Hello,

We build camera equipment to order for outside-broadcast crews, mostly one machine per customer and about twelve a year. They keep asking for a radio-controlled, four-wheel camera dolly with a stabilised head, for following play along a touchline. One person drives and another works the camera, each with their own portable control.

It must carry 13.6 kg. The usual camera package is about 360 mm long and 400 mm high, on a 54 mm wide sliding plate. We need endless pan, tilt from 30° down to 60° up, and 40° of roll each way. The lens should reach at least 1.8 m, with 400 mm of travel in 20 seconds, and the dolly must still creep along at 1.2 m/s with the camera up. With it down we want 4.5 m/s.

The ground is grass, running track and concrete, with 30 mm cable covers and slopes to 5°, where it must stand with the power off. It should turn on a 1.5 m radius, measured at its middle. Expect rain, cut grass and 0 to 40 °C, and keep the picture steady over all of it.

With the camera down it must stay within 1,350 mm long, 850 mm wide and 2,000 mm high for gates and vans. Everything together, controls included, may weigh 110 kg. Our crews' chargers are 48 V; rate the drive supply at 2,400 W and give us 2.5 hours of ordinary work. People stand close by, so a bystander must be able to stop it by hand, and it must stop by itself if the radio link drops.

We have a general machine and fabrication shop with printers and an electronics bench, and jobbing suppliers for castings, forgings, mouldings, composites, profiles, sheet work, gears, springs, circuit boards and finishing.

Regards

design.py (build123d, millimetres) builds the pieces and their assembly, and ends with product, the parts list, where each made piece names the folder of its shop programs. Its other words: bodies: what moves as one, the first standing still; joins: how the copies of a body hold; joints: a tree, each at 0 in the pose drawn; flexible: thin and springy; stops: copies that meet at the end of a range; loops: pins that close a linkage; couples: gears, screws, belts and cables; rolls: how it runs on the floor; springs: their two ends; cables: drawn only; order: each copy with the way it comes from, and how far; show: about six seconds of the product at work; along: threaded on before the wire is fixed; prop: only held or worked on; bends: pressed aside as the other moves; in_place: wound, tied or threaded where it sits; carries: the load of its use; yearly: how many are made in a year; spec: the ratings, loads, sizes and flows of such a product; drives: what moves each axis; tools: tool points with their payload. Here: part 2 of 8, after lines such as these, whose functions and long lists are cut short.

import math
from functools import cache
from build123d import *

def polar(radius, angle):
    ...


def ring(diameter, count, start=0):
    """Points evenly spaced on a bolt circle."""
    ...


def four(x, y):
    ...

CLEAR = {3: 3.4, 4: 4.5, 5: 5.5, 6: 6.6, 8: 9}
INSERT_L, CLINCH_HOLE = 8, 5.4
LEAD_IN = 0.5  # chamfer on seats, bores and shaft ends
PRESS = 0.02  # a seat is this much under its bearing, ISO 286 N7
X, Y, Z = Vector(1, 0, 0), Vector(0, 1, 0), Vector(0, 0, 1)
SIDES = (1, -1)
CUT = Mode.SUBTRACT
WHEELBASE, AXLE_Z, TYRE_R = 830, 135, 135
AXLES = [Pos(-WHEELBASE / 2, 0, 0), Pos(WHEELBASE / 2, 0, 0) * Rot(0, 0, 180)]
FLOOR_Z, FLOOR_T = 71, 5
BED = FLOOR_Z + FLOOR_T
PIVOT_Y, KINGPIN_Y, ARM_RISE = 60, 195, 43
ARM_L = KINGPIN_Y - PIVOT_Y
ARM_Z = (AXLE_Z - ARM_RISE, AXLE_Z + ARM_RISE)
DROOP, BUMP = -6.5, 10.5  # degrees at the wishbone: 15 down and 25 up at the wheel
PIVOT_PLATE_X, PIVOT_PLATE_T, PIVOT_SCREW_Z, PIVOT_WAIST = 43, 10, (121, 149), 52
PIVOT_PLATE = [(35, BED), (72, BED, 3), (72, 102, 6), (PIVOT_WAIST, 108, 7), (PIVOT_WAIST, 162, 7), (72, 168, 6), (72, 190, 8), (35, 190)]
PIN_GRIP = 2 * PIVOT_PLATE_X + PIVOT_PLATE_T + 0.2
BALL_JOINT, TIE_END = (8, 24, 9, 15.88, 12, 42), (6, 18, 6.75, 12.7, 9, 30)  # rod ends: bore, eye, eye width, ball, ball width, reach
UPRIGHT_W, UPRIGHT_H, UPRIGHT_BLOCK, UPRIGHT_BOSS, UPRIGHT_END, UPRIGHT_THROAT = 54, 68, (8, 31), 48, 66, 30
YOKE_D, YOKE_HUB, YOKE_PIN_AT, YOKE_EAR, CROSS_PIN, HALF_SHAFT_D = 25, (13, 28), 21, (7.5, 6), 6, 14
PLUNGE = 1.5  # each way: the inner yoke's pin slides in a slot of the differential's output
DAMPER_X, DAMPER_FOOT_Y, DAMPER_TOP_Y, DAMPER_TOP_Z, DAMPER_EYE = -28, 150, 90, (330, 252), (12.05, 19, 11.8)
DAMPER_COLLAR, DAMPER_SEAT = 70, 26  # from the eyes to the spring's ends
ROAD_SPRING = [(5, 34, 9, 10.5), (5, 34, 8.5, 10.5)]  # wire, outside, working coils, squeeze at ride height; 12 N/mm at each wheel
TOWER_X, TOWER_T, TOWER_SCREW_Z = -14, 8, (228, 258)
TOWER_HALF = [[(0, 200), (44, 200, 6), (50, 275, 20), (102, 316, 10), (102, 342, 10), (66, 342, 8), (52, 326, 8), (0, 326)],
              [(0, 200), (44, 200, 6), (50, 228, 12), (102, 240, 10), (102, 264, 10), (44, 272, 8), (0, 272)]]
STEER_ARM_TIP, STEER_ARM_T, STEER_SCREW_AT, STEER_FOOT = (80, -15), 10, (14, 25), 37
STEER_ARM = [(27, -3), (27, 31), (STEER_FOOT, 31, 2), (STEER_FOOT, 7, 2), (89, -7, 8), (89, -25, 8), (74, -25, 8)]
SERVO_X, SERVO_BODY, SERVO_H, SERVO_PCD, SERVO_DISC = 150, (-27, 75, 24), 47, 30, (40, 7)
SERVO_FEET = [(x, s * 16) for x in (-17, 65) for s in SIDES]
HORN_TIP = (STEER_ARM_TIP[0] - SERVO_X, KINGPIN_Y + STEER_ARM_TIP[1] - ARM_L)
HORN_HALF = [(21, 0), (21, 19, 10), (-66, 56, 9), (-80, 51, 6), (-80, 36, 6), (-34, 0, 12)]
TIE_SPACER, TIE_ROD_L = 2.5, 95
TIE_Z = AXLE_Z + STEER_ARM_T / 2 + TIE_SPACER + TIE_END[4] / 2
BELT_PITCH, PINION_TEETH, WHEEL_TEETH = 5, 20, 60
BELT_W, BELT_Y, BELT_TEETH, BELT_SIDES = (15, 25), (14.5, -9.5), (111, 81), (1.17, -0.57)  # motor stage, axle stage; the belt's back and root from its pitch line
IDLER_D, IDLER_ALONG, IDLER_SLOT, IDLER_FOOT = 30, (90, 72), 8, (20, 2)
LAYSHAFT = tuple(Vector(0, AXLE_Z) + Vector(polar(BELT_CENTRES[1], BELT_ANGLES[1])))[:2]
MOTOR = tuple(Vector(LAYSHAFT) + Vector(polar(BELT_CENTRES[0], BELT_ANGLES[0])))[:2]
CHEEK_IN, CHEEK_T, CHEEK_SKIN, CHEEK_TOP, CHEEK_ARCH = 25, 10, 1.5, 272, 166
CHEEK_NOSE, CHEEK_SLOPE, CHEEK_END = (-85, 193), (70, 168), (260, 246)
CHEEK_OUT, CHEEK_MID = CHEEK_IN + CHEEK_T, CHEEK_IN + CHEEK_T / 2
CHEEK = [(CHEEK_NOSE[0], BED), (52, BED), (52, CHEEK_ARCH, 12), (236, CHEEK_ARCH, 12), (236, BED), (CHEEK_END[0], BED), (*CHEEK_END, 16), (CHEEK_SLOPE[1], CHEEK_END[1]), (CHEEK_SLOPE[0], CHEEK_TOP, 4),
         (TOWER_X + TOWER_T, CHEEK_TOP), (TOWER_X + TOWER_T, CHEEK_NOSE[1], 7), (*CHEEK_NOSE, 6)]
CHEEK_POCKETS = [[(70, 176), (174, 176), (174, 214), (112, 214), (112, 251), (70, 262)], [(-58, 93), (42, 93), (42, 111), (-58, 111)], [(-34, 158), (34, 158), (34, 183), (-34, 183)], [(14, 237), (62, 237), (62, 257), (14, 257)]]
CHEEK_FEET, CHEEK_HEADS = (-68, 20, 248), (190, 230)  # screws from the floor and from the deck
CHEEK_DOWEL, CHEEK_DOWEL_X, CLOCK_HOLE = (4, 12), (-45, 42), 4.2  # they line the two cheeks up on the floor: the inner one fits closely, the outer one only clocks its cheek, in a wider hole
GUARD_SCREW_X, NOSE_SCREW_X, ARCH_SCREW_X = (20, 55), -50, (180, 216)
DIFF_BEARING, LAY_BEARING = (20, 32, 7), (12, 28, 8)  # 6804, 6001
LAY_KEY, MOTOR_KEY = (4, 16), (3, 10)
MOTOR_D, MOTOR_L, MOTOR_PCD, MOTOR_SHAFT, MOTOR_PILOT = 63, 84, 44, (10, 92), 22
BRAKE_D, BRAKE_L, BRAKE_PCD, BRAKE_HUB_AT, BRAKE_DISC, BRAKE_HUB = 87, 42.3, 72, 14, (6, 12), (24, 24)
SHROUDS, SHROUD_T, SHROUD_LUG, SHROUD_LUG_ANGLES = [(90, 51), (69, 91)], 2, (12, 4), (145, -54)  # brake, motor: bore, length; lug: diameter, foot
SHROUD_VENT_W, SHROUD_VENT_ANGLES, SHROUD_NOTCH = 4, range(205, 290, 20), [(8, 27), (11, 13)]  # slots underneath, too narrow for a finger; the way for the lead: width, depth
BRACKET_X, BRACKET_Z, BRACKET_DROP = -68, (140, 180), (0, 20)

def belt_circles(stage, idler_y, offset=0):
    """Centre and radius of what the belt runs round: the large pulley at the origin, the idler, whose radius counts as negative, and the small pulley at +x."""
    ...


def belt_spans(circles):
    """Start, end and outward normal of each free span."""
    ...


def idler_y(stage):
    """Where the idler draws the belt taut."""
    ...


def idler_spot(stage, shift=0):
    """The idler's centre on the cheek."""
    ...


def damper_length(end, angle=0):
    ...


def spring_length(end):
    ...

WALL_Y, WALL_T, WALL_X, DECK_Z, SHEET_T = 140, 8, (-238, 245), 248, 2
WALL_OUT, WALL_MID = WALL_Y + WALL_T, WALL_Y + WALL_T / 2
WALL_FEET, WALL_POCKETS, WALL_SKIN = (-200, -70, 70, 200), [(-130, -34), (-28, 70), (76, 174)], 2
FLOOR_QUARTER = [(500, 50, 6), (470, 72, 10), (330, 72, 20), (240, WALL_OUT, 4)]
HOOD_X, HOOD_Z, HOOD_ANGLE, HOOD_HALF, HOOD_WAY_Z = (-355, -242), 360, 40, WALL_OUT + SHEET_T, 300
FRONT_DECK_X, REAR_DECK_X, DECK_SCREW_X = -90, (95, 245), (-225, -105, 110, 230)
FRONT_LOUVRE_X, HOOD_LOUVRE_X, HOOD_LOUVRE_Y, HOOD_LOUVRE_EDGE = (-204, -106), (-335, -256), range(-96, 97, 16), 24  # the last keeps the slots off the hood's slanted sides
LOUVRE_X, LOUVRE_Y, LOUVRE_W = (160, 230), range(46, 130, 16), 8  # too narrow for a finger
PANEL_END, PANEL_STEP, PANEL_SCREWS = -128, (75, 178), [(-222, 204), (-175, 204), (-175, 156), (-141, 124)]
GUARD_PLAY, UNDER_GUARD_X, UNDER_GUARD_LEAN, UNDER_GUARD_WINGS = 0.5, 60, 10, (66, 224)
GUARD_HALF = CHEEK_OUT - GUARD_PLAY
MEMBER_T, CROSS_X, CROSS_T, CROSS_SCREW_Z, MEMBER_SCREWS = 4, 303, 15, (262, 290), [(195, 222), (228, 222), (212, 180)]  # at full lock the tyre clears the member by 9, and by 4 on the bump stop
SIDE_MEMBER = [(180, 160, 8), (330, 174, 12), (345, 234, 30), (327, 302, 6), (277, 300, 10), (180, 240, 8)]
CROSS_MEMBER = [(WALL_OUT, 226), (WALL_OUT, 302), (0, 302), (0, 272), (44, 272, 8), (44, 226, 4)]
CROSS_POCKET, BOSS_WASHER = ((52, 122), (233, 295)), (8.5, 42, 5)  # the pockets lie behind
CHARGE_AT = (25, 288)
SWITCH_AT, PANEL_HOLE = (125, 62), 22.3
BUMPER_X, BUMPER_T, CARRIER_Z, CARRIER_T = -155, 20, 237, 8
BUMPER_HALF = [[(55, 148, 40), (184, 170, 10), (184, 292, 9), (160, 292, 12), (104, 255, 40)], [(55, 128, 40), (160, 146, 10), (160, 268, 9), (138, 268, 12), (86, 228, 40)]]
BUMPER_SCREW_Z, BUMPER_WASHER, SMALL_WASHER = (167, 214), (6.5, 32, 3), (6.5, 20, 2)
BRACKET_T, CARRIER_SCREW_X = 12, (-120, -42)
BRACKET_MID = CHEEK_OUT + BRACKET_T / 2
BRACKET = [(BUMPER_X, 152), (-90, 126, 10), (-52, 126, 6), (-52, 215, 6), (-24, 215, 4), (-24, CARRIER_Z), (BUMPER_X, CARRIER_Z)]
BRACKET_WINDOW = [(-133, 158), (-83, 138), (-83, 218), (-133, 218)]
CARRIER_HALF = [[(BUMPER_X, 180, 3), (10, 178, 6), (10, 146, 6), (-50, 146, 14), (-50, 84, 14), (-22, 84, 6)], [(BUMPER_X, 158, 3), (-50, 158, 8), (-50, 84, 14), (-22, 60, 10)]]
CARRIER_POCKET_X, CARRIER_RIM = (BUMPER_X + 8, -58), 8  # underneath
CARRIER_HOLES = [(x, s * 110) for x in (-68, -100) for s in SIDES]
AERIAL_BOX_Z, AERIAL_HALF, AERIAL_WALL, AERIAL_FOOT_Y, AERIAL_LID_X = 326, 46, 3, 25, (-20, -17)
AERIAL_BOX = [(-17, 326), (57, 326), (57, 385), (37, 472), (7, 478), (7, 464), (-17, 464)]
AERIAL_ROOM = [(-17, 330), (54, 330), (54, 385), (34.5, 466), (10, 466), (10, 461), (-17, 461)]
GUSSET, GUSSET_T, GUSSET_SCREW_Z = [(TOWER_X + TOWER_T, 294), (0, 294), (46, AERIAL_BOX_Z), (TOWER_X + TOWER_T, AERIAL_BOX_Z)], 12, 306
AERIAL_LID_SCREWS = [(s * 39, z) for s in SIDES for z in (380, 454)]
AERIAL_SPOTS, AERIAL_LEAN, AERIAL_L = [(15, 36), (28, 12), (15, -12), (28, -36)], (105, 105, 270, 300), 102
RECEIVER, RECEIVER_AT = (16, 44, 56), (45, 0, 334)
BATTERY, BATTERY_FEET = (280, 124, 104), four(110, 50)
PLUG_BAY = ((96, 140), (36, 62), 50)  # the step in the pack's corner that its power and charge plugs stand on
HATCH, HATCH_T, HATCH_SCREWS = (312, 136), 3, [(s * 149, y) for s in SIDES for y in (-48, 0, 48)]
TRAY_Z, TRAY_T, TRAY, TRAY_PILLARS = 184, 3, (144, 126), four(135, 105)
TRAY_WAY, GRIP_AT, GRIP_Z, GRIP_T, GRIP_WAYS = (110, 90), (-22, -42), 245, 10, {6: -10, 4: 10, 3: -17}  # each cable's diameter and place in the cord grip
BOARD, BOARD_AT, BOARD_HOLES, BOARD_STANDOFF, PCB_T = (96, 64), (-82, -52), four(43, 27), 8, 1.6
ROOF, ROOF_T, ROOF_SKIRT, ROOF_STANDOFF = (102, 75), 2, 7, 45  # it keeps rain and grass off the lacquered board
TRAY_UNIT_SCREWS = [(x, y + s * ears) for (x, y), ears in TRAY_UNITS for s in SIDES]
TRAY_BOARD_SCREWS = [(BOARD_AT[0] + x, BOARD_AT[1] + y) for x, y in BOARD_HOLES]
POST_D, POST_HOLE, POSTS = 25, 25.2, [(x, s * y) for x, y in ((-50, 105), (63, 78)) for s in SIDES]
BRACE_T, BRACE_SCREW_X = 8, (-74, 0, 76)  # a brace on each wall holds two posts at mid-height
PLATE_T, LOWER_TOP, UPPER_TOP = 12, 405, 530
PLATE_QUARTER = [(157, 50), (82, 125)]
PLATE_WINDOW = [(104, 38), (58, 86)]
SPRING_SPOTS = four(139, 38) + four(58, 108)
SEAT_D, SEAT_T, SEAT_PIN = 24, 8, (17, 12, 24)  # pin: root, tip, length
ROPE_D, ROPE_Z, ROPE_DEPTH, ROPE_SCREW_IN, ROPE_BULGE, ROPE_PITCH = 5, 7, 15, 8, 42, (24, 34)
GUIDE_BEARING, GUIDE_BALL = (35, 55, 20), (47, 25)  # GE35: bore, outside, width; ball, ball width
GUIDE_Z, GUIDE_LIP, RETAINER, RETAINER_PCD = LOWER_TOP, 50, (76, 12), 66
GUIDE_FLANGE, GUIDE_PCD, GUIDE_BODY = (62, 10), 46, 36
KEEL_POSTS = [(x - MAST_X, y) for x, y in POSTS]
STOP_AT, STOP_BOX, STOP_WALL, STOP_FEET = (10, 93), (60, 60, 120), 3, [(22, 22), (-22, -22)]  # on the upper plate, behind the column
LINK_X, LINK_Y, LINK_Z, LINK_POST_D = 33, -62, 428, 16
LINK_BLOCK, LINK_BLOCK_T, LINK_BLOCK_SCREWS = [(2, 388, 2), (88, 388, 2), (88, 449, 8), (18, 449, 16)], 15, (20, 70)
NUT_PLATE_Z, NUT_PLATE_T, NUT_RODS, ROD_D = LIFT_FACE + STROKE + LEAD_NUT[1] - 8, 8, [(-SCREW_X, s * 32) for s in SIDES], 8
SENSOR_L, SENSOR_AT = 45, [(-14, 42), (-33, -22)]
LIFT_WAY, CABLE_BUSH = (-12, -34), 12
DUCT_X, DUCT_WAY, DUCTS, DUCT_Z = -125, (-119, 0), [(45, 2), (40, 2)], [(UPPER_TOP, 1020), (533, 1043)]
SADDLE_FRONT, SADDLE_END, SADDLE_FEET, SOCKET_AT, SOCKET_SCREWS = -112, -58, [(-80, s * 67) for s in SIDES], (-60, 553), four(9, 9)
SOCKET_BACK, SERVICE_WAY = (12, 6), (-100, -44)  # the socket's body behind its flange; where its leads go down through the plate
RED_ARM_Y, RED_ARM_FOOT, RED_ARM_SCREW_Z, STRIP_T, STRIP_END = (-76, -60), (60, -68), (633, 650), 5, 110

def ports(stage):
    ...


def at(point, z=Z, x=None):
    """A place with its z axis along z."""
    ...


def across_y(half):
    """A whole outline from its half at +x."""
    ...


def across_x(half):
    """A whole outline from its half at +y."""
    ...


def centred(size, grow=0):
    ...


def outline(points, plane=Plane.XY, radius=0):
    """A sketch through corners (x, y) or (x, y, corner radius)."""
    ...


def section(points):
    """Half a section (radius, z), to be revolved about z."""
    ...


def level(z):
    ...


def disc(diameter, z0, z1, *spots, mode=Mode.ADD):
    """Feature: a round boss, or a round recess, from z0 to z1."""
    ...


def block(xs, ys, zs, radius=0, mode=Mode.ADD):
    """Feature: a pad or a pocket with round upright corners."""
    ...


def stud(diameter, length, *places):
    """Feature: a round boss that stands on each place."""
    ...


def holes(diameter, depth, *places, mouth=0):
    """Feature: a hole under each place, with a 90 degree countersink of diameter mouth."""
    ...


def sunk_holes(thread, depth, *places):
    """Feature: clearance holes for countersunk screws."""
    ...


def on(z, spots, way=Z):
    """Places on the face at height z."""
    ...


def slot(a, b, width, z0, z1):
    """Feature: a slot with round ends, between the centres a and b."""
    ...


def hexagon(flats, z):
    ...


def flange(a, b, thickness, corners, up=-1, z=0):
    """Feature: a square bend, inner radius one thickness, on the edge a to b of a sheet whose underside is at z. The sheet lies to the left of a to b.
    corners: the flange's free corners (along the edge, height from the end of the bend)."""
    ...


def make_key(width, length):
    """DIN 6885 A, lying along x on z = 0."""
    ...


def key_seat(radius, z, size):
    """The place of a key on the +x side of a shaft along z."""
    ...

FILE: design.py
@cache
def make_pivot_plate():
    with BuildPart() as plate:
        extrude(outline(PIVOT_PLATE), PIVOT_PLATE_T / 2, both=True)
        holes(8, PIVOT_PLATE_T, *on(PIVOT_PLATE_T / 2, [(PIVOT_Y, z) for z in ARM_Z]), mouth=8 + 2 * LEAD_IN)
        holes(CLEAR[5], PIVOT_WAIST - CHEEK_OUT, *(at((PIVOT_WAIST, z, 0), X) for z in PIVOT_SCREW_Z))
    return plate.part


@cache
def make_pivot_pin():
    """With a groove for a DIN 6799 clip, size 7."""
    with BuildPart() as pin:
        revolve(section([(0, 3), (5.5, 3), (6, 2.5), (6, 0), (3.985, 0), (3.985, -PIN_GRIP), (3.5, -PIN_GRIP), (3.5, -PIN_GRIP - 0.95), (3.985, -PIN_GRIP - 0.95),
                         (3.985, -PIN_GRIP - 3), (3.5, -PIN_GRIP - 3.5), (0, -PIN_GRIP - 3.5)]), Axis.Z)
    return pin.part


def damper_eye(z):
    """Feature: a pivot eye along x."""
    bore, outside, width = DAMPER_EYE
    stud(outside, width, at((-width / 2, 0, z), X))
    holes(bore, width, at((width / 2, 0, z), X))


def damper_marks(end):
    """Depths under the top eye, at ride height: the piston's lower face, the gland's inner face, the body's end and the bump stop."""
    length = damper_length(end)
    body = length - DAMPER_SEAT - 34
    gland = body - 10
    return gland - (damper_length(end, DROOP) - length), gland, body, body + length - damper_length(end, BUMP)


@cache
def make_damper_body(end):
    """The top eye is the origin; the ribbed reservoir stands at +y."""
    _, gland, body, _ = damper_marks(end)
    with BuildPart() as damper:
        revolve(section([(0, -7), (5.5, -7), (5.5, -10.5), (10, -10.5), (13, -13.5), (13, -24), (11, -26), (11, 6 - DAMPER_COLLAR), (17, 6 - DAMPER_COLLAR), (17, -DAMPER_COLLAR), (11.5, -DAMPER_COLLAR), (11.5, -body),
                         (4.03, -body), (4.03, -gland), (9, -gland), (9, -20), (0, -20)]), Axis.Z)
        damper_eye(0)
        block((-7, 7), (8, 29), (-19, -10))
        disc(19, -72, -4, (0, 29))
        for z in range(-70, -6, 9):
            disc(22, z, z + 6, (0, 29))
    return damper.part


@cache
def make_damper_rod(end):
    piston, _, _, stop = damper_marks(end)
    length, seat = damper_length(end), DAMPER_COLLAR + spring_length(end)
    with BuildPart() as rod:
        revolve(section([(0, 8 - piston), (8.97, 8 - piston), (8.97, -piston), (4, -piston), (4, -stop), (9, -stop), (11.5, -seat), (4, -seat), (4, -seat - 5), (9, -seat - 5),
                         (5.5, 7 - length), (0, 7 - length)]), Axis.Z)
        damper_eye(-length)
    return rod.part


@cache
def make_spring_cup():
    """The slotted seat that goes in under the pressed spring."""
    with BuildPart() as cup:
        disc(ROAD_SPRING[0][1], -5, 0)
        disc(8.1, -5, 0, mode=CUT)
        block((-17, 0), (-3.65, 3.65), (-5, 0), mode=CUT)
    return cup.part


@cache
def make_tower(end):
    with BuildPart() as tower:
        extrude(outline([p for p in across_y(TOWER_HALF[end]) if p[0]]), TOWER_T)
        holes(CLEAR[5], TOWER_T, *on(TOWER_T, [(s * CHEEK_MID, z) for s in SIDES for z in TOWER_SCREW_Z]))
        holes(8, TOWER_T, *on(TOWER_T, [(s * DAMPER_TOP_Y, DAMPER_TOP_Z[end]) for s in SIDES]))
        if end == 0:
            holes(4, 12, *(at((s * AERIAL_FOOT_Y, AERIAL_BOX_Z, TOWER_T / 2), Y) for s in SIDES))
            holes(CLEAR[4], TOWER_T, *on(TOWER_T, [(s * AERIAL_FOOT_Y, GUSSET_SCREW_Z) for s in SIDES]))
    return tower.part


# Half-shafts: two Cardan joints each
def fork(place):
    """Feature: two ears on the place's x axis, rising from a hub below it."""
    inner, half = YOKE_EAR
    for s in SIDES:
        ear = outline([(-half, -YOKE_HUB[0]), (half, -YOKE_HUB[0]), (half, half, half - 0.1), (-half, half, half - 0.1)], Plane.YZ.offset(s * (inner + 1.75)))
        extrude(place * ear, 1.75, both=True)
    holes(CROSS_PIN + 0.04, YOKE_D, place * at((YOKE_D / 2, 0, 0), X))


@cache
def make_yoke():
    with BuildPart() as yoke:
        disc(YOKE_D + 0.2, PLUNGE + LEAD_IN - YOKE_HUB[1], -YOKE_HUB[0])
        fork(Location())
        holes(12, 14, at((0, 0, -YOKE_HUB[1]), -Z))
        holes(4, 2 * YOKE_D, at((0, YOKE_D, -YOKE_PIN_AT), Y))
    return yoke.part


@cache
def make_cross():
    with BuildPart() as cross:
        Box(9, 9, 8)
        for direction in (X, Y):
            stud(8, 2 * YOKE_EAR[0] - 0.1, at(-direction * (YOKE_EAR[0] - 0.05), direction))
            stud(CROSS_PIN, 22, at(-direction * 11, direction))
    return cross.part


@cache
def make_half_shaft():
    near, far = YOKE_HUB[0], ARM_L - YOKE_HUB[0]
    with BuildPart() as shaft:
        revolve(section([(0, near), (12.6, near), (12.6, near + 4), (HALF_SHAFT_D / 2, near + 12), (HALF_SHAFT_D / 2, far - 12), (12.6, far - 4), (12.6, far), (0, far)]), Axis.Z)
        fork(at((0, 0, 0), -Z, Y))
        fork(at((0, 0, ARM_L), Z, Y))
    return shaft.part


# Steering
@cache
def make_steering_arm():
    with BuildPart() as arm:
        extrude(outline([(*p[:2], 3.5) if p[:2] == (STEER_FOOT, 7) else p for p in STEER_ARM]), STEER_ARM_T / 2, both=True)
        holes(6, STEER_ARM_T, at((*STEER_ARM_TIP, STEER_ARM_T / 2)))
        holes(CLEAR[5], STEER_FOOT - UPRIGHT_W / 2, *(at((STEER_FOOT, y, 0), X) for y in STEER_SCREW_AT))
    return arm.part


@cache
def make_horn():
    with BuildPart() as horn:
        extrude(outline(across_x(HORN_HALF)[1:]), STEER_ARM_T)
        holes(6, STEER_ARM_T, *on(STEER_ARM_T, [(HORN_TIP[0], s * HORN_TIP[1]) for s in SIDES]))
        holes(CLEAR[5], STEER_ARM_T, *on(STEER_ARM_T, ring(SERVO_PCD, 4, 45)))
        holes(10, STEER_ARM_T, at((0, 0, STEER_ARM_T)))
    return horn.part


@cache
def make_tie_rod():
    half = [(0, TIE_ROD_L / 2), (2.3, TIE_ROD_L / 2), (3, TIE_ROD_L / 2 - 0.7), (3, 30), (2.3, 30), (2.3, 27), (4.5, 27), (5, 26.5)]
    with BuildPart() as rod:
        revolve(section(across_x(half)), Axis.Z)
    return rod.part


@cache
def make_servo():
    back, front, half = SERVO_BODY
    with BuildPart() as servo:
        block((back, front), (-half, half), (0, SERVO_H), 5)
        disc(20.1, SERVO_H - 16, SERVO_H, mode=CUT)
        disc(26, SERVO_H - 20, SERVO_H - 15.9, mode=CUT)
        holes(5, 14, *on(0, SERVO_FEET, -Z))
    return servo.part


@cache
def make_servo_output():
    diameter, height = SERVO_DISC
    with BuildPart() as output:
        revolve(section([(0, -19.95), (12.9, -19.95), (12.9, -15.95), (10, -15.95), (10, 0.1), (diameter / 2, 0.1), (diameter / 2, height), (4.97, height), (4.97, height + 4), (0, height + 4)]), Axis.Z)
        holes(5, height - 0.1, *on(height, ring(SERVO_PCD, 4, 45)))
    return output.part


# Gearbox
def shroud_lugs(motor, side=1):
    """About the motor's axis; side is -1 where y points down."""
    return [polar(SHROUDS[motor][0] / 2 + SHROUD_T + SHROUD_LUG[0] / 2 - 0.5, side * angle) for angle in SHROUD_LUG_ANGLES]


@cache
def make_cheek(motor):
    """Seen from the near side; the motor cheek's inner face is its top, the brake cheek's its underside."""
    inner, inward = (CHEEK_T, Z) if motor else (0, -Z)
    mid = CHEEK_T / 2
    with BuildPart() as cheek:
        extrude(outline(CHEEK), CHEEK_T)
        for pocket in CHEEK_POCKETS:
            extrude(outline(pocket, level(inner), 8), CHEEK_T - CHEEK_SKIN, dir=-inward, mode=CUT)
        for spot, (_, seat, width), lip in (((0, AXLE_Z), DIFF_BEARING, 28), (LAYSHAFT, LAY_BEARING, 22)):
            holes(seat - PRESS, width, at((*spot, inner), inward), mouth=seat + 2 * LEAD_IN)
            disc(lip, 0, CHEEK_T, spot, mode=CUT)
        disc(MOTOR_PILOT, 0, CHEEK_T, MOTOR, mode=CUT)
        slot(*(idler_spot(0 if motor else 1, s * IDLER_SLOT / 2) for s in SIDES), CLEAR[8], 0, CHEEK_T)
        holes(CHEEK_DOWEL[0] - PRESS, CHEEK_DOWEL[1] - FLOOR_T + 2, *(at((x, BED, mid), -Y) for x in CHEEK_DOWEL_X))
        if motor:
            sunk_holes(4, CHEEK_T, *(Pos(MOTOR) * p for p in on(inner, ring(MOTOR_PCD, 4, 45))))
        else:
            holes(4, CHEEK_T, *(Pos(MOTOR) * p for p in on(CHEEK_T, ring(BRAKE_PCD, 3, 90))))
        holes(4, CHEEK_T, *(Pos(MOTOR) * p for p in on(CHEEK_T, shroud_lugs(motor))))
        holes(5, CHEEK_T, *on(CHEEK_T, [(s * PIVOT_PLATE_X, z) for s in SIDES for z in PIVOT_SCREW_Z]))
        holes(6, CHEEK_T, *on(CHEEK_T, [(BRACKET_X, z - drop) for z in BRACKET_Z for drop in BRACKET_DROP]))
        holes(5, 14, *(at((x, BED, mid), -Y) for x in CHEEK_FEET))
        holes(5, 16, *(at((TOWER_X + TOWER_T, z, mid), -X) for z in TOWER_SCREW_Z))
        holes(4, 11, *(at((x, CHEEK_TOP, mid), Y) for x in GUARD_SCREW_X), *(at((x, CHEEK_END[1], mid), Y) for x in CHEEK_HEADS), at((NOSE_SCREW_X, CHEEK_NOSE[1], mid), Y),
              *(at((x, CHEEK_ARCH, mid), -Y) for x in ARCH_SCREW_X))
    return cheek.part


def pulley_rim(teeth, stage):
    """Feature: a toothed rim, centred on z = 0. Only the small pulleys have flanges, so the slack belt slides onto the large ones from the side."""
    radius, half = teeth * BELT_PITCH / (2 * math.pi) + BELT_SIDES[1], BELT_W[stage] / 2 + 0.75
    with BuildSketch() as toothed:
        Circle(radius)
        with PolarLocations(radius - 0.6, teeth):
            Circle(1.55, mode=CUT)
    extrude(toothed.sketch, half, both=True)
    if teeth == PINION_TEETH:
        for s in SIDES:
            disc(2 * radius + 5.5, s * half, s * (half + 1))


@cache
def make_pulley(teeth, stage, bore, hub, ends):
    key = LAY_KEY[0] if bore == LAY_BEARING[0] else MOTOR_KEY[0]
    with BuildPart() as pulley:
        pulley_rim(teeth, stage)
        disc(hub, *ends)
        disc(bore, *ends, mode=CUT)
        block((0, bore / 2 + 0.45 * key), (-key / 2, key / 2), ends, mode=CUT)
        if bore == MOTOR_SHAFT[0]:
            holes(4, hub / 2, at((0, hub / 2, ends[0] + 4), Y))
    return pulley.part


@cache
def make_belt(stage):
    with BuildSketch() as band:
        for offset, mode in zip(BELT_SIDES, (Mode.ADD, CUT)):
            spans = belt_spans(belt_circles(stage, idler_y(stage), offset))
            with BuildLine():
                for (a, b, _), (following, *_) in zip(spans, spans[1:] + spans[:1]):
                    Line(a, b)
                    TangentArc(b, following, tangent=b - a)
            make_face(mode=mode)
        teeth = [a + (b - a).normalized() * s - normal for a, b, normal in belt_spans(belt_circles(stage, idler_y(stage))) for s in range(17, int((b - a).length) - 11, BELT_PITCH)]
        with Locations(*teeth):
            Circle(1.5)
    with BuildPart() as belt:
        extrude(band.sketch, BELT_W[stage] / 2, both=True)
    return belt.part


@cache
def make_idler_axle(stage):
    """It stands on the cheek, z = 0."""
    foot, height = IDLER_FOOT
    with BuildPart() as axle:
        disc(foot, 0, height - 0.05)
        disc(14, 0, height + BELT_W[stage] + 2)
        disc(18, 6, 10)
        holes(8, 15, at((0, 0, 0), -Z))
    return axle.part


@cache
def make_idler_roller(stage):
    start, end = IDLER_FOOT[1], IDLER_FOOT[1] + BELT_W[stage] + 2
    with BuildPart() as roller:
        disc(IDLER_D, start, end)
        disc(14.06, start, end, mode=CUT)
        disc(18.1, 5.95, 10.05, mode=CUT)
    return roller.part


@cache
def make_differential():
    """The case with its 60-tooth pulley, centred on the belt."""
    middle = -BELT_Y[1]
    with BuildPart() as case:
        pulley_rim(WHEEL_TEETH, 1)
        disc(56, -10, middle + 21)
        disc(23, middle - CHEEK_IN, middle + CHEEK_IN)
        disc(DIFF_BEARING[0], middle - CHEEK_IN - DIFF_BEARING[2] + 0.5, middle + CHEEK_IN + DIFF_BEARING[2] - 0.5)
        disc(12.06, -40, 50, mode=CUT)
        for s in SIDES:
            disc(30, middle + s * 4.9, middle + s * 15.1, mode=CUT)
    return case.part


@cache
def make_differential_output():
    with BuildPart() as output:
        revolve(section([(0, 5), (9, 5), (14.5, 11), (14.5, 15), (6, 15), (6, PIVOT_Y - 14 - PLUNGE), (0, PIVOT_Y - 14 - PLUNGE)]), Axis.Z)
        with BuildSketch(Plane((0, 0, PIVOT_Y - YOKE_PIN_AT), Z, Y)):
            SlotCenterToCenter(2 * PLUNGE, 4)
        extrude(amount=YOKE_D / 2, both=True, mode=CUT)
    return output.part


@cache
def make_layshaft():
    bore, _, width = LAY_BEARING
    with BuildPart() as shaft:
        disc(bore, -CHEEK_IN - width, CHEEK_IN + width)
        chamfer(shaft.edges().filter_by(GeomType.CIRCLE), LEAD_IN)
        for y in BELT_Y:
            add(key_seat(bore / 2, y, LAY_KEY) * make_key(*LAY_KEY), mode=CUT)
    return shaft.part


@cache
def make_motor_stator():
    """The mounting face is z = 0; the bell lies at +z."""
    with BuildPart() as stator:
        disc(MOTOR_PILOT - 0.05, -2, 0)
        disc(MOTOR_D, 0, 12)
        disc(53, 12, MOTOR_L - 8)
        disc(MOTOR_SHAFT[0] + 0.06, -2, MOTOR_L, mode=CUT)
        disc(14, -2, 1.1, mode=CUT)
        holes(4, 10, *on(0, ring(MOTOR_PCD, 4, 45), -Z))
    return stator.part


MOTOR_KEYS_AT = (BELT_Y[0] - CHEEK_OUT, -2 * CHEEK_OUT - BRAKE_HUB_AT)


@cache
def make_motor_rotor():
    shaft, length = MOTOR_SHAFT
    with BuildPart() as rotor:
        revolve(section([(0, -length), (shaft / 2, -length), (shaft / 2, 0), (6.5, 0), (6.5, 1), (shaft / 2, 1), (shaft / 2, MOTOR_L - 7.9), (27, MOTOR_L - 7.9), (27, 13), (MOTOR_D / 2, 13),
                         (MOTOR_D / 2, MOTOR_L - 4), (MOTOR_D / 2 - 6, MOTOR_L), (0, MOTOR_L)]), Axis.Z)
        holes(10, 8, *on(MOTOR_L, ring(36, 6)))
        for z in MOTOR_KEYS_AT:
            add(key_seat(shaft / 2, z, MOTOR_KEY) * make_key(*MOTOR_KEY), mode=CUT)
    return rotor.part


@cache
def make_brake_body():
    with BuildPart() as brake:
        disc(BRAKE_D, 0, BRAKE_L)
        disc(64, BRAKE_DISC[0] - 0.05, BRAKE_DISC[1] + 0.05, mode=CUT)
        disc(BRAKE_HUB[0] + 1, 0, BRAKE_L, mode=CUT)
        holes(4.3, BRAKE_L, *on(BRAKE_L, ring(BRAKE_PCD, 3, 90)))
    return brake.part


@cache
def make_brake_rotor():
    with BuildPart() as rotor:
        disc(62, *BRAKE_DISC)
        disc(BRAKE_HUB[0], BRAKE_DISC[0], BRAKE_HUB[1])
        disc(MOTOR_SHAFT[0], 0, BRAKE_L, mode=CUT)
        block((0, MOTOR_SHAFT[0] / 2 + 1.4), (-1.5, 1.5), (0, BRAKE_L), mode=CUT)
    return rotor.part


@cache
def make_shroud(motor):
    """A cup over the motor's bell or the brake, closed on top against fingers, rain and crumb; it breathes underneath. It stands on the cheek, z = 0."""
    (bore, length), (lug, foot), (way_w, way_depth), side = SHROUDS[motor], SHROUD_LUG, SHROUD_NOTCH[motor], SIDES[motor]
    lugs = shroud_lugs(motor, side)
    with BuildPart() as shroud:
        disc(bore + 2 * SHROUD_T, 0, length)
        disc(lug, 0, length, *lugs)
        disc(bore, 0, length - SHROUD_T, mode=CUT)
        holes(CLEAR[4], length, *on(length, lugs))
        holes(8.5, length - foot, *on(length, lugs))
        block((0, bore), (-way_w / 2, way_w / 2), (0, way_depth), mode=CUT)
        with Locations(*(Rot(0, 0, side * angle) * Pos(bore / 2, 0, length / 2) for angle in SHROUD_VENT_ANGLES)):
            Box(3 * SHROUD_T, SHROUD_VENT_W, length - 16, mode=CUT)
        if motor:
            for y, half in ((6, 24), (14, 20), (22, 12)):  # the bell draws its air in here
                slot((-half, -side * y), (half, -side * y), SHROUD_VENT_W, length - SHROUD_T, length)
    return shroud.part


def axles(*places):
    """The same places on both axle modules."""
    return [axle * place for axle in AXLES for place in places]


def corners(places):
    """places(side) on both sides of both axle modules."""
    return [axle * place for axle in AXLES for s in SIDES for place in places(s)]


def hubs(*places):
    """Places on each wheel's axis, z outward from the kingpin."""
    return corners(lambda s: [at((0, s * KINGPIN_Y, AXLE_Z), s * Y) * place for place in places])


def shaft_at(spot, y=0, direction=Y):
    return at((spot[0], y, spot[1]), direction)


def damper_top(end, s):
    top = Vector(DAMPER_X, s * DAMPER_TOP_Y, DAMPER_TOP_Z[end])
    return AXLES[end] * at(top, top - Vector(DAMPER_X, s * DAMPER_FOOT_Y, ARM_Z[0]), s * X)


def tie_spots(s, z):
    """The inner and the outer ball of a tie rod."""
    return [(STEER_ARM_TIP[0], s * HORN_TIP[1], z), (STEER_ARM_TIP[0], s * (HORN_TIP[1] + ARM_L), z)]


def link_ends(a, b, up_a=Z, up_b=Z):
    """The two rod ends of a link from a to b."""
    run = (Vector(b) - Vector(a)).normalized()
    return [at(a, up_a, up_a.cross(run)), at(b, up_b, run.cross(up_b))]


def jam_nuts(ends):
    return [end * at((0, -TIE_END[5], 0), -Y) for end in ends]

TIE_ENDS = corners(lambda s: link_ends(*tie_spots(s, TIE_Z)))
IDLERS = [axles(shaft_at(idler_spot(stage), s * CHEEK_IN, -s * Y)) for stage, s in enumerate(SIDES)]


# Chassis
CHEEK_SCREWS = corners(lambda s: [at((x, s * CHEEK_MID, FLOOR_Z), -Z) for x in CHEEK_FEET])
CHEEK_DOWELS = corners(lambda s: [at((x, s * CHEEK_MID, FLOOR_Z), -Z) for x in CHEEK_DOWEL_X])
SERVO_SCREWS = axles(*(at((SERVO_X + x, y, FLOOR_Z), -Z) for x, y in SERVO_FEET))
WALL_SCREWS = on(FLOOR_Z, [(x, s * WALL_MID) for s in SIDES for x in WALL_FEET], -Z)


@cache
def make_floor():
    with BuildPart() as floor:
        extrude(outline(across_x(across_y(FLOOR_QUARTER))), FLOOR_T)
        sunk_holes(5, FLOOR_T, *(Pos(0, 0, -FLOOR_Z) * p for p in CHEEK_SCREWS + SERVO_SCREWS), *on(0, TRAY_PILLARS, -Z))
        sunk_holes(6, FLOOR_T, *on(0, POSTS, -Z))
        holes(CLEAR[4], FLOOR_T, *(Pos(0, 0, -FLOOR_Z) * p for p in WALL_SCREWS))
        holes(CHEEK_DOWEL[0] + PRESS, FLOOR_T, *(Pos(0, 0, -FLOOR_Z) * p for p in CHEEK_DOWELS[1::2]))
        holes(CLOCK_HOLE, FLOOR_T, *(Pos(0, 0, -FLOOR_Z) * p for p in CHEEK_DOWELS[::2]))
        block(*centred(BATTERY, 2), (0, FLOOR_T), 8, CUT)
        holes(5, FLOOR_T, *on(0, HATCH_SCREWS, -Z))
    return floor.part


@cache
def make_battery_hatch():
    """The battery stands on it and is charged in place. For service the dolly is set on blocks, and the pack is lowered on its slack leads and unplugged."""
    with BuildPart() as hatch:
        block(*centred(HATCH), (-HATCH_T, 0), 6)
        holes(CLEAR[5], HATCH_T, *on(0, BATTERY_FEET + HATCH_SCREWS))
    return hatch.part


@cache
def make_side_wall(side):
    """Pocketed on the face that looks inward."""
    with BuildPart() as wall:
        block(WALL_X, (BED, DECK_Z), (-WALL_T / 2, WALL_T / 2))
        for xs in WALL_POCKETS:
            block(xs, (BED + 18, DECK_Z - 16), (side * (WALL_SKIN - WALL_T / 2), side * WALL_T / 2), 10, CUT)
        block((WALL_X[0] + 8, WALL_POCKETS[0][0] - 24), (BED + 18, 144), (side * (WALL_SKIN - WALL_T / 2), side * WALL_T / 2), 10, CUT)
        block((WALL_POCKETS[-1][1] + 8, WALL_X[1] - 8), (BED + 18, 166), (side * (WALL_SKIN - WALL_T / 2), side * WALL_T / 2), 10, CUT)
        holes(4, 13, *(at((x, BED, 0), -Y) for x in WALL_FEET))
        holes(4, 11, *(at((x, DECK_Z, 0), Y) for x in DECK_SCREW_X))
        holes(5, 13, *(at((x, DECK_Z, 0), Y) for x in BRACE_SCREW_X))
        holes(5, WALL_T, *on(WALL_T / 2, PANEL_SCREWS))
        holes(6, WALL_T, *on(WALL_T / 2, MEMBER_SCREWS))
    return wall.part


def hood_half(x):
    """Half the width of the tapered nose, outside."""
    return HOOD_HALF - (HOOD_X[1] - x) * math.tan(math.radians(HOOD_ANGLE))


@cache
def make_hood():
    """The tall perforated nose cover."""
    t, (front, back) = SHEET_T, HOOD_X
    inset = 2 * t / math.cos(math.radians(HOOD_ANGLE))
    x0, x1 = front + 2 * t, back
    y0, y1 = hood_half(x0) - inset, hood_half(x1) - inset
    slant, drop = math.hypot(x1 - x0, y1 - y0), HOOD_Z - DECK_Z - 2 * t
    with BuildPart() as hood:
        extrude(outline([(x0, -y0), (x1, -y1), (x1, y1), (x0, y0)], level(HOOD_Z)), t)
        for a, b in (((x0, -y0), (x1, -y1)), ((x1, y1), (x0, y0))):
            run = (Vector(b) - Vector(a)).normalized() * 0.5
            start, end = (1, 10) if a[0] < b[0] else (10, 1)
            flange(Vector(a) + run * start, Vector(b) - run * end, t, [(0, drop), (slant - 5.5, drop)], z=HOOD_Z)
        flange((x0, y0 - 0.5), (x0, 0.5 - y0), t, [(0, drop - 26), (2 * y0 - 1, drop - 26)], z=HOOD_Z)
        for y in HOOD_LOUVRE_Y:
            start = max(HOOD_LOUVRE_X[0], back - (HOOD_HALF - HOOD_LOUVRE_EDGE - abs(y)) / math.tan(math.radians(HOOD_ANGLE)))
            slot((start, y), (HOOD_LOUVRE_X[1], y), LOUVRE_W, HOOD_Z, HOOD_Z + t)
        holes(10, t, at((front, 0, HOOD_WAY_Z), -X))
    return hood.part


@cache
def make_hood_back():
    """It is welded in under the hood's top; its foot lies on the front deck."""
    t, back, half = SHEET_T, HOOD_X[1], HOOD_HALF - 11
    height = HOOD_Z - DECK_Z - 3 * t
    with BuildPart() as wall:
        block((back + t, back + 24), (1 - HOOD_HALF, HOOD_HALF - 1), (DECK_Z + t, DECK_Z + 2 * t))
        flange((back + t, half), (back + t, -half), t, [(0, height), (2 * half, height)], up=1, z=DECK_Z + t)
        holes(CLEAR[4], t, *on(DECK_Z + 2 * t, HOOD_SCREWS))
    return wall.part


def deck_screws(end):
    """Two rows across each deck, into the walls and the cheeks; the outer row first."""
    walls = DECK_SCREW_X[:2] if end == 0 else DECK_SCREW_X[:1:-1]
    return [(x, s * y) for wall, cheek in zip(walls, CHEEK_HEADS) for x, y in ((wall, WALL_MID), (SIDES[end] * (cheek - WHEELBASE / 2), CHEEK_MID)) for s in SIDES]


HOOD_SCREWS = deck_screws(0)[:4]


@cache
def make_front_deck():
    with BuildPart() as deck:
        block((HOOD_X[1], FRONT_DECK_X), (-HOOD_HALF, HOOD_HALF), (0, SHEET_T), 2)
        for y in (s * y for y in LOUVRE_Y for s in SIDES):
            slot((FRONT_LOUVRE_X[0], y), (FRONT_LOUVRE_X[1], y), LOUVRE_W, 0, SHEET_T)
        holes(CLEAR[4], SHEET_T, *on(SHEET_T, deck_screws(0)))
    return deck.part


@cache
def make_rear_deck():
    with BuildPart() as deck:
        block(REAR_DECK_X, (-WALL_OUT + 0.5, WALL_OUT - 0.5), (0, SHEET_T), 2)
        for y in (s * y for y in LOUVRE_Y for s in SIDES):
            slot((LOUVRE_X[0], y), (LOUVRE_X[1], y), LOUVRE_W, 0, SHEET_T)
        holes(CLEAR[4], SHEET_T, *on(SHEET_T, deck_screws(1)))
        for x in DECK_SCREW_X[2:]:
            for s in SIDES:
                slot((x, s * WALL_MID), (x, s * HOOD_HALF), CLEAR[4], 0, SHEET_T)
        holes(PANEL_HOLE, SHEET_T, *on(SHEET_T, [SWITCH_AT]))
    return deck.part


@cache
def make_nose_panel(side):
    """The slanted lower wall of the nose, cut away over the tie rod."""
    t, (front, back) = SHEET_T, HOOD_X
    along, inward = Vector(polar(1, 180 + HOOD_ANGLE)), Vector(polar(t, HOOD_ANGLE - 90))
    knee, tip = Vector(back, HOOD_HALF), Vector(back, HOOD_HALF) + along * (back - front - 3) / math.cos(math.radians(HOOD_ANGLE))
    plan = [(PANEL_END, HOOD_HALF), (knee.X, knee.Y, 2 * t), (tip.X, tip.Y), ((tip + inward).X, (tip + inward).Y), (back + t * math.tan(math.radians(HOOD_ANGLE / 2)), WALL_OUT, t), (PANEL_END, WALL_OUT)]
    with BuildPart() as panel:
        extrude(outline(plan, level(BED + 1)), DECK_Z - BED - 1.5)
        extrude(outline([(PANEL_STEP[0], 0), (200, 0), (200, PANEL_STEP[1]), (PANEL_STEP[0], PANEL_STEP[1], 10)], Plane(knee, along, along.cross(Z))), 5, both=True, mode=CUT)
        holes(CLEAR[5], t, *(at((x, HOOD_HALF, z), Y) for x, z in PANEL_SCREWS))
        if side < 0:
            mirror(about=Plane.XZ, mode=Mode.REPLACE)
    return panel.part


def bent_strip(line, half):
    """Feature: a bent sheet, seen from the side; it lies to the left of the line."""
    t, points = SHEET_T, [Vector(p) for p in line]
    normals = [Z.cross(b - a).normalized() for a, b in zip(points, points[1:])]
    near, far = [], []
    for p, before, after in zip(points, normals[:1] + normals, normals + normals[-1:]):
        turn = round(before.cross(after).Z, 6)
        radii = (0, 0) if not turn else (2 * t, t) if turn > 0 else (t, 2 * t)
        q = p + (before + after) * (t / (1 + before.dot(after)))
        near.append((p.X, p.Y, radii[0]))
        far.append((q.X, q.Y, radii[1]))
    extrude(outline(near + far[::-1], Plane.XZ), half, both=True)


def on_cheeks(z, xs, side=Z):
    return on(z, [(x, s * CHEEK_MID) for x in xs for s in SIDES], side)


@cache
def make_belt_guard():
    """It closes the gearbox from the tower, over the top and under the deck, down to the arch."""
    knee, foot, end = (x + GUARD_PLAY for x in (*CHEEK_SLOPE, CHEEK_END[0]))
    with BuildPart() as guard:
        bent_strip([(TOWER_X + TOWER_T + 1, CHEEK_TOP), (knee, CHEEK_TOP), (foot, CHEEK_END[1]), (end, CHEEK_END[1]), (end, CHEEK_ARCH - SHEET_T)], GUARD_HALF)
        holes(CLEAR[4], SHEET_T, *on_cheeks(CHEEK_TOP + SHEET_T, GUARD_SCREW_X), *on_cheeks(DECK_Z, CHEEK_HEADS))
    return guard.part


@cache
def make_nose_guard():
    """It closes the gearbox behind the bumper."""
    x, z = CHEEK_NOSE
    with BuildPart() as guard:
        bent_strip([(x - GUARD_PLAY, BED + 1), (x - GUARD_PLAY, z), (TOWER_X - 1, z)], GUARD_HALF)
        holes(CLEAR[4], SHEET_T, *on_cheeks(z + SHEET_T, [NOSE_SCREW_X]))
    return guard.part


@cache
def make_under_guard():
    """It lies between the belts and the steering horn; its leg reaches down between the cheeks."""
    z = CHEEK_ARCH - SHEET_T
    with BuildPart() as guard:
        bent_strip([(UNDER_GUARD_X - (z - BED - 1) * math.tan(math.radians(UNDER_GUARD_LEAN)), BED + 1), (UNDER_GUARD_X, z), (CHEEK_END[0] - 1, z)], CHEEK_IN - GUARD_PLAY)
        block(UNDER_GUARD_WINGS, (-GUARD_HALF, GUARD_HALF), (z, CHEEK_ARCH))
        holes(CLEAR[4], SHEET_T, *on_cheeks(CHEEK_ARCH, ARCH_SCREW_X))
    return guard.part


@cache
def make_side_member():
    with BuildPart() as member:
        extrude(outline(SIDE_MEMBER), MEMBER_T / 2, both=True)
        holes(CLEAR[6], MEMBER_T, *on(MEMBER_T / 2, MEMBER_SCREWS))
        holes(CLEAR[8], MEMBER_T, at((CROSS_X, CROSS_SCREW_Z[0], MEMBER_T / 2)))
        holes(CLEAR[5], MEMBER_T, at((CROSS_X, CROSS_SCREW_Z[1], MEMBER_T / 2)))
    return member.part


@cache
def make_cross_member():
    half = CROSS_MEMBER
    with BuildPart() as member:
        extrude(outline([half[0], half[1], *((-p[0], *p[1:]) for p in (half[1], half[0], half[5], half[4])), half[4], half[5]]), CROSS_T / 2, both=True)
        for thread_d, z, depth in zip((8, 5), CROSS_SCREW_Z, (22, 16)):
            holes(thread_d, depth, *(at((s * WALL_OUT, z, 0), s * X) for s in SIDES))
        holes(4, CROSS_T, at((*CHARGE_AT, CROSS_T / 2)))
        for s in SIDES:
            block([s * y for y in CROSS_POCKET[0]], CROSS_POCKET[1], (3 - CROSS_T / 2, CROSS_T / 2), 8, CUT)
    return member.part


@cache
def make_charge_socket():
    with BuildPart() as socket:
        block((-11, 11), (-8, 30), (0, 11), 3)
        stud(5, 14, *(at((s * 5, 30, 5.5), Y) for s in SIDES))
        holes(CLEAR[4], 11, at((0, 0, 11)))
    return socket.part


@cache
def make_bumper(end):
    with BuildPart() as bumper:
        extrude(outline(across_y(BUMPER_HALF[end])), BUMPER_T)
        fillet(bumper.edges().group_by(Axis.Z)[-1], 4)
        holes(CLEAR[6], BUMPER_T, *on(BUMPER_T, [(s * BRACKET_MID, z - BRACKET_DROP[end]) for s in SIDES for z in BUMPER_SCREW_Z]))
    return bumper.part


@cache
def make_dished_washer(bore, outside, height):
    with BuildPart() as washer:
        revolve(section([(bore / 2, 0), (outside / 2, 0), (outside / 2, 1), (outside / 2 - 2 * height + 2, height), (bore / 2, height)]), Axis.Z)
    return washer.part


@cache
def make_bumper_bracket():
    with BuildPart() as bracket:
        extrude(outline(BRACKET), BRACKET_T / 2, both=True)
        extrude(outline(BRACKET_WINDOW, radius=8), BRACKET_T / 2, both=True, mode=CUT)
        holes(CLEAR[6], BRACKET_T, *on(BRACKET_T / 2, [(BRACKET_X, z) for z in BRACKET_Z]))
        holes(6, 17, *(at((BUMPER_X, z, 0), -X) for z in BUMPER_SCREW_Z))
        holes(6, 14, *(at((x, CARRIER_Z, 0), Y) for x in CARRIER_SCREW_X))
    return bracket.part


@cache
def make_carrier(end):
    with BuildPart() as carrier:
        extrude(outline(across_x(CARRIER_HALF[end])), CARRIER_T)
        holes(CLEAR[6], CARRIER_T, *on(CARRIER_T, [(x, s * BRACKET_MID) for x in CARRIER_SCREW_X for s in SIDES]))
        rib, edge = BRACKET_MID + CARRIER_RIM, CARRIER_HALF[end][1][1] - CARRIER_RIM
        for ys in ((rib, edge), (-rib, -edge), (CARRIER_RIM - BRACKET_MID, BRACKET_MID - CARRIER_RIM)):
            block(CARRIER_POCKET_X, ys, (0, CARRIER_T - 2), 10, CUT)
        if end:
            holes(20, CARRIER_T, *on(CARRIER_T, CARRIER_HOLES))
    return carrier.part


def gusset_screws(x):
    return [at((x, s * AERIAL_FOOT_Y, GUSSET_SCREW_Z), -X) for s in SIDES]


@cache
def make_aerial_box():
    with BuildPart() as box:
        extrude(outline(AERIAL_BOX, Plane.XZ), AERIAL_HALF, both=True)
        extrude(outline(AERIAL_ROOM, Plane.XZ), AERIAL_HALF - AERIAL_WALL, both=True, mode=CUT)
        for y, z in AERIAL_LID_SCREWS:
            extrude(outline([(AERIAL_LID_X[1], y - math.copysign(5, y)), (-5, y - math.copysign(5, y)), (4, math.copysign(AERIAL_HALF - 1, y)), (AERIAL_LID_X[1], math.copysign(AERIAL_HALF - 1, y))], level(z)), 7.5, both=True)
        for s in SIDES:
            extrude(outline(GUSSET, Plane.XZ.offset(s * AERIAL_FOOT_Y)), GUSSET_T / 2, both=True)
        holes(4, INSERT_L + 2, *(at((AERIAL_LID_X[1], y, z), -X) for y, z in AERIAL_LID_SCREWS))
        holes(5, INSERT_L + 2, *gusset_screws(TOWER_X + TOWER_T))
        feet = [(TOWER_X + TOWER_T / 2, s * AERIAL_FOOT_Y) for s in SIDES]
        holes(CLEAR[4], 5, *on(AERIAL_BOX_Z + 4.5, feet))
        holes(6, 6, *on(465, feet))
        disc(12, 464, 478, *AERIAL_SPOTS)
        holes(6, 20, *on(479, AERIAL_SPOTS))
        holes(10, 5, at((22, 0, AERIAL_BOX_Z + 4.5)))
    return box.part


@cache
def make_aerial_lid():
    with BuildPart() as lid:
        block((-AERIAL_HALF, AERIAL_HALF), (AERIAL_BOX_Z, AERIAL_BOX[-1][1]), (0, AERIAL_WALL), 2)
        block((-22, 12), (415, 450), (AERIAL_WALL - 1.5, AERIAL_WALL), 8, CUT)
        holes(CLEAR[3], AERIAL_WALL, *on(AERIAL_WALL, AERIAL_LID_SCREWS))
    return lid.part


@cache
def make_aerial():
    """A whip that leans toward +x."""
    with BuildPart() as aerial:
        disc(6, -12, 0)
        disc(9, 0, 7)
        with BuildLine(Plane.XZ) as whip:
            TangentArc((0, 7), (34, AERIAL_L), tangent=(0, 1))
        with BuildSketch(level(7)):
            Circle(2)
        sweep(path=whip.line)
    return aerial.part


@cache
def make_receiver():
    with BuildPart() as receiver:
        block((-RECEIVER[0] / 2, RECEIVER[0] / 2), (-RECEIVER[1] / 2, RECEIVER[1] / 2), (0, RECEIVER[2]), 2)
    return receiver.part


# Power and control
@cache
def make_battery():
    length, width, height = BATTERY
    with BuildPart() as battery:
        block((-length / 2, length / 2), (-width / 2, width / 2), (0, height), 6)
        block(*PLUG_BAY[:2], (PLUG_BAY[2], height), mode=CUT)
        holes(5, 12, *on(0, BATTERY_FEET, -Z))
    return battery.part


@cache
def make_electronics_tray():
    with BuildPart() as tray:
        block((-TRAY[0], TRAY[0]), (-TRAY[1], TRAY[1]), (0, TRAY_T), 8)
        holes(POST_D + 3, TRAY_T, *on(TRAY_T, POSTS))
        holes(CLEAR[5], TRAY_T, *on(TRAY_T, [*TRAY_PILLARS, GRIP_AT]))
        holes(CLINCH_HOLE, TRAY_T, *on(TRAY_T, TRAY_UNIT_SCREWS))
        holes(3, TRAY_T, *on(TRAY_T, TRAY_BOARD_SCREWS))
        holes(25, TRAY_T, at((*TRAY_WAY, TRAY_T)))
    return tray.part


@cache
def make_cord_grip():
    with BuildPart() as grip:
        block((-6, 6), (-22, 16), (0, GRIP_T), 3)
        holes(CLEAR[5], GRIP_T, at((0, 0, GRIP_T)))
        for d, y in GRIP_WAYS.items():
            holes(d, GRIP_T, at((0, y, GRIP_T)))
    return grip.part


@cache
def make_eared_unit(size, ears, fins=0):
    """A bought housing with two mounting ears."""
    length, width, height = size
    with BuildPart() as unit:
        block((-length / 2, length / 2), (-width / 2, width / 2), (0, height), 4)
        block((-7, 7), (-ears - 5, ears + 5), (0, 3), 4)
        for k in range(fins):
            x = length * ((k + 1) / (fins + 1) - 0.5)
            block((x - 2, x + 2), (-width / 2, width / 2), (height - 10, height), mode=CUT)
        holes(CLEAR[4], 3, *on(3, [(0, s * ears) for s in SIDES]))
    return unit.part


@cache
def make_controller_fan():
    with BuildPart() as fan:
        disc(56, 0, 13)
        disc(9, 0, 13, *ring(56, 4, 45))
        disc(50, 2, 13, mode=CUT)
        disc(28, 2, 15)
        with Locations((0, 0, 7)), PolarLocations(19.5, 7):
            Box(12, 1.2, 10, rotation=(35, 0, 0))
    return fan.part


@cache
def make_vehicle_board():
    with BuildPart() as board:
        block((-BOARD[0] / 2, BOARD[0] / 2), (-BOARD[1] / 2, BOARD[1] / 2), (0, PCB_T))
        holes(3.2, PCB_T, *on(PCB_T, BOARD_HOLES))
    return board.part


@cache
def make_board_roof():
    with BuildPart() as roof:
        block(*centred(ROOF), (-ROOF_SKIRT, ROOF_T), 5)
        block(*centred(ROOF, -ROOF_T), (-ROOF_SKIRT, 0), 3, CUT)
        holes(CLEAR[3], ROOF_T, *on(ROOF_T, BOARD_HOLES))
    return roof.part


@cache
def make_standoff(length, stud_length):
    """Hexagon standoff M3, male and female."""
    with BuildPart() as standoff:
        extrude(hexagon(5.5, 0), length)
        disc(3, -stud_length, 0)
        holes(3, 6, at((0, 0, length)))
    return standoff.part


@cache
def make_panel_switch(mushroom):
    """A stop button or main switch for a 22 mm panel hole."""
    with BuildPart() as switch:
        disc(22, -45, 0)
        disc(29.5, 0, 11)
        if mushroom:
            revolve(section([(0, 11), (9, 11), (9, 20), (15, 22), (15, 39, 7), (0, 39)]), Axis.Z)
        else:
            block((-14, 14), (-4, 4), (11, 28), 3)
    return switch.part


def fitted(places):
    """places(end, side) on both sides of both axle modules, where the two ends differ."""
    return [AXLES[end] * place for end in (0, 1) for s in SIDES for place in places(end, s)]


def carrier_top(end):
    return CARRIER_Z + CARRIER_T - BRACKET_DROP[end]


# Isolator
def rope_mouths(z):
    """Where the ropes leave a plate's edge: three at each end and three on each slanted corner."""
    (end, half), (corner, side) = PLATE_QUARTER
    edges = [((s * end, 0), (s, 0), ROPE_PITCH[0]) for s in SIDES] + [(mid, out, ROPE_PITCH[1]) for mid, out in zip(four((end + corner) / 2, (half + side) / 2), four(1, 1))]
    return [at((*mid, z), out, Z) * Pos(0, k * pitch, 0) for mid, out, pitch in edges for k in (-1, 0, 1)]


def rope_screws(z):
    """The set screws that hold the rope ends go in from below."""
    return [at((mouth * Pos(0, 0, -ROPE_SCREW_IN)).position, -Z) for mouth in rope_mouths(z)]


@cache
def make_isolator_plate(upper):
    with BuildPart() as plate:
        extrude(outline(across_x(across_y(PLATE_QUARTER)), radius=5), PLATE_T)
        holes(ROPE_D + 0.2, ROPE_DEPTH, *rope_mouths(ROPE_Z))
        holes(4, ROPE_Z, *rope_screws(0))
        if upper:
            sunk_holes(5, PLATE_T, *on(PLATE_T, SPRING_SPOTS))
            sunk_holes(6, PLATE_T, at((LINK_X - ARM_L, LINK_Y, PLATE_T)))
            holes(CLEAR[5], PLATE_T, *on(PLATE_T, [*ports(0), *NUT_RODS, *SADDLE_FEET, RED_ARM_FOOT]))
            holes(5, PLATE_T, *on(PLATE_T, ring(GUIDE_PCD, 4, 45)))
            holes(8, PLATE_T, *on(PLATE_T, SENSOR_AT[:1]))
            holes(CABLE_BUSH, PLATE_T, *on(PLATE_T, [DUCT_WAY, LIFT_WAY, SERVICE_WAY, STOP_AT]))
            holes(CLEAR[4], PLATE_T, *(Pos(STOP_AT) * p for p in on(PLATE_T, STOP_FEET)))
            block((38, 76), (-40, 40), (0, PLATE_T), 10, CUT)
        else:
            for s in SIDES:
                extrude(outline([(x, s * y) for x, y in across_y(PLATE_WINDOW)], radius=8), PLATE_T, mode=CUT)
            holes(CLEAR[5], PLATE_T, *on(PLATE_T, SPRING_SPOTS))
            sunk_holes(6, PLATE_T, *on(PLATE_T, KEEL_POSTS))
            holes(GUIDE_BEARING[1] - 2 * PRESS, GUIDE_BEARING[2] / 2, at((0, 0, PLATE_T)), mouth=GUIDE_BEARING[1] + 2 * LEAD_IN)
            disc(GUIDE_LIP, 0, PLATE_T, mode=CUT)
            holes(4, PLATE_T, *on(PLATE_T, ring(RETAINER_PCD, 4, 45)))
            holes(12, PLATE_T, at((LINK_X - ARM_L, LINK_Y, PLATE_T)))
            holes(5, 11, *(at((x, -PLATE_QUARTER[1][1], PLATE_T / 2), -Y) for x in LINK_BLOCK_SCREWS))
    return plate.part


@cache
def make_spring_seat():
    pin, tip, length = SEAT_PIN
    with BuildPart() as seat:
        revolve(section([(0, 0), (SEAT_D / 2, 0), (SEAT_D / 2, SEAT_T), (pin / 2, SEAT_T), (pin / 2, 2 * SEAT_T), (tip / 2, SEAT_T + length), (0, SEAT_T + length)]), Axis.Z)
        holes(5, 14, at((0, 0, 0), -Z))
    return seat.part


@cache
def make_retainer():
    """It holds the upper half of the ball's ring."""
    outside, height = RETAINER
    with BuildPart() as retainer:
        disc(outside, 0, height)
        chamfer(retainer.edges().filter_by(GeomType.CIRCLE), LEAD_IN)
        disc(GUIDE_LIP, 0, height, mode=CUT)
        holes(GUIDE_BEARING[1] + 2 * PRESS, GUIDE_BEARING[2] / 2, at((0, 0, 0), -Z), mouth=GUIDE_BEARING[1] + 2 * LEAD_IN)
        holes(CLEAR[4], height, *on(height, ring(RETAINER_PCD, 4, 45)))
    return retainer.part
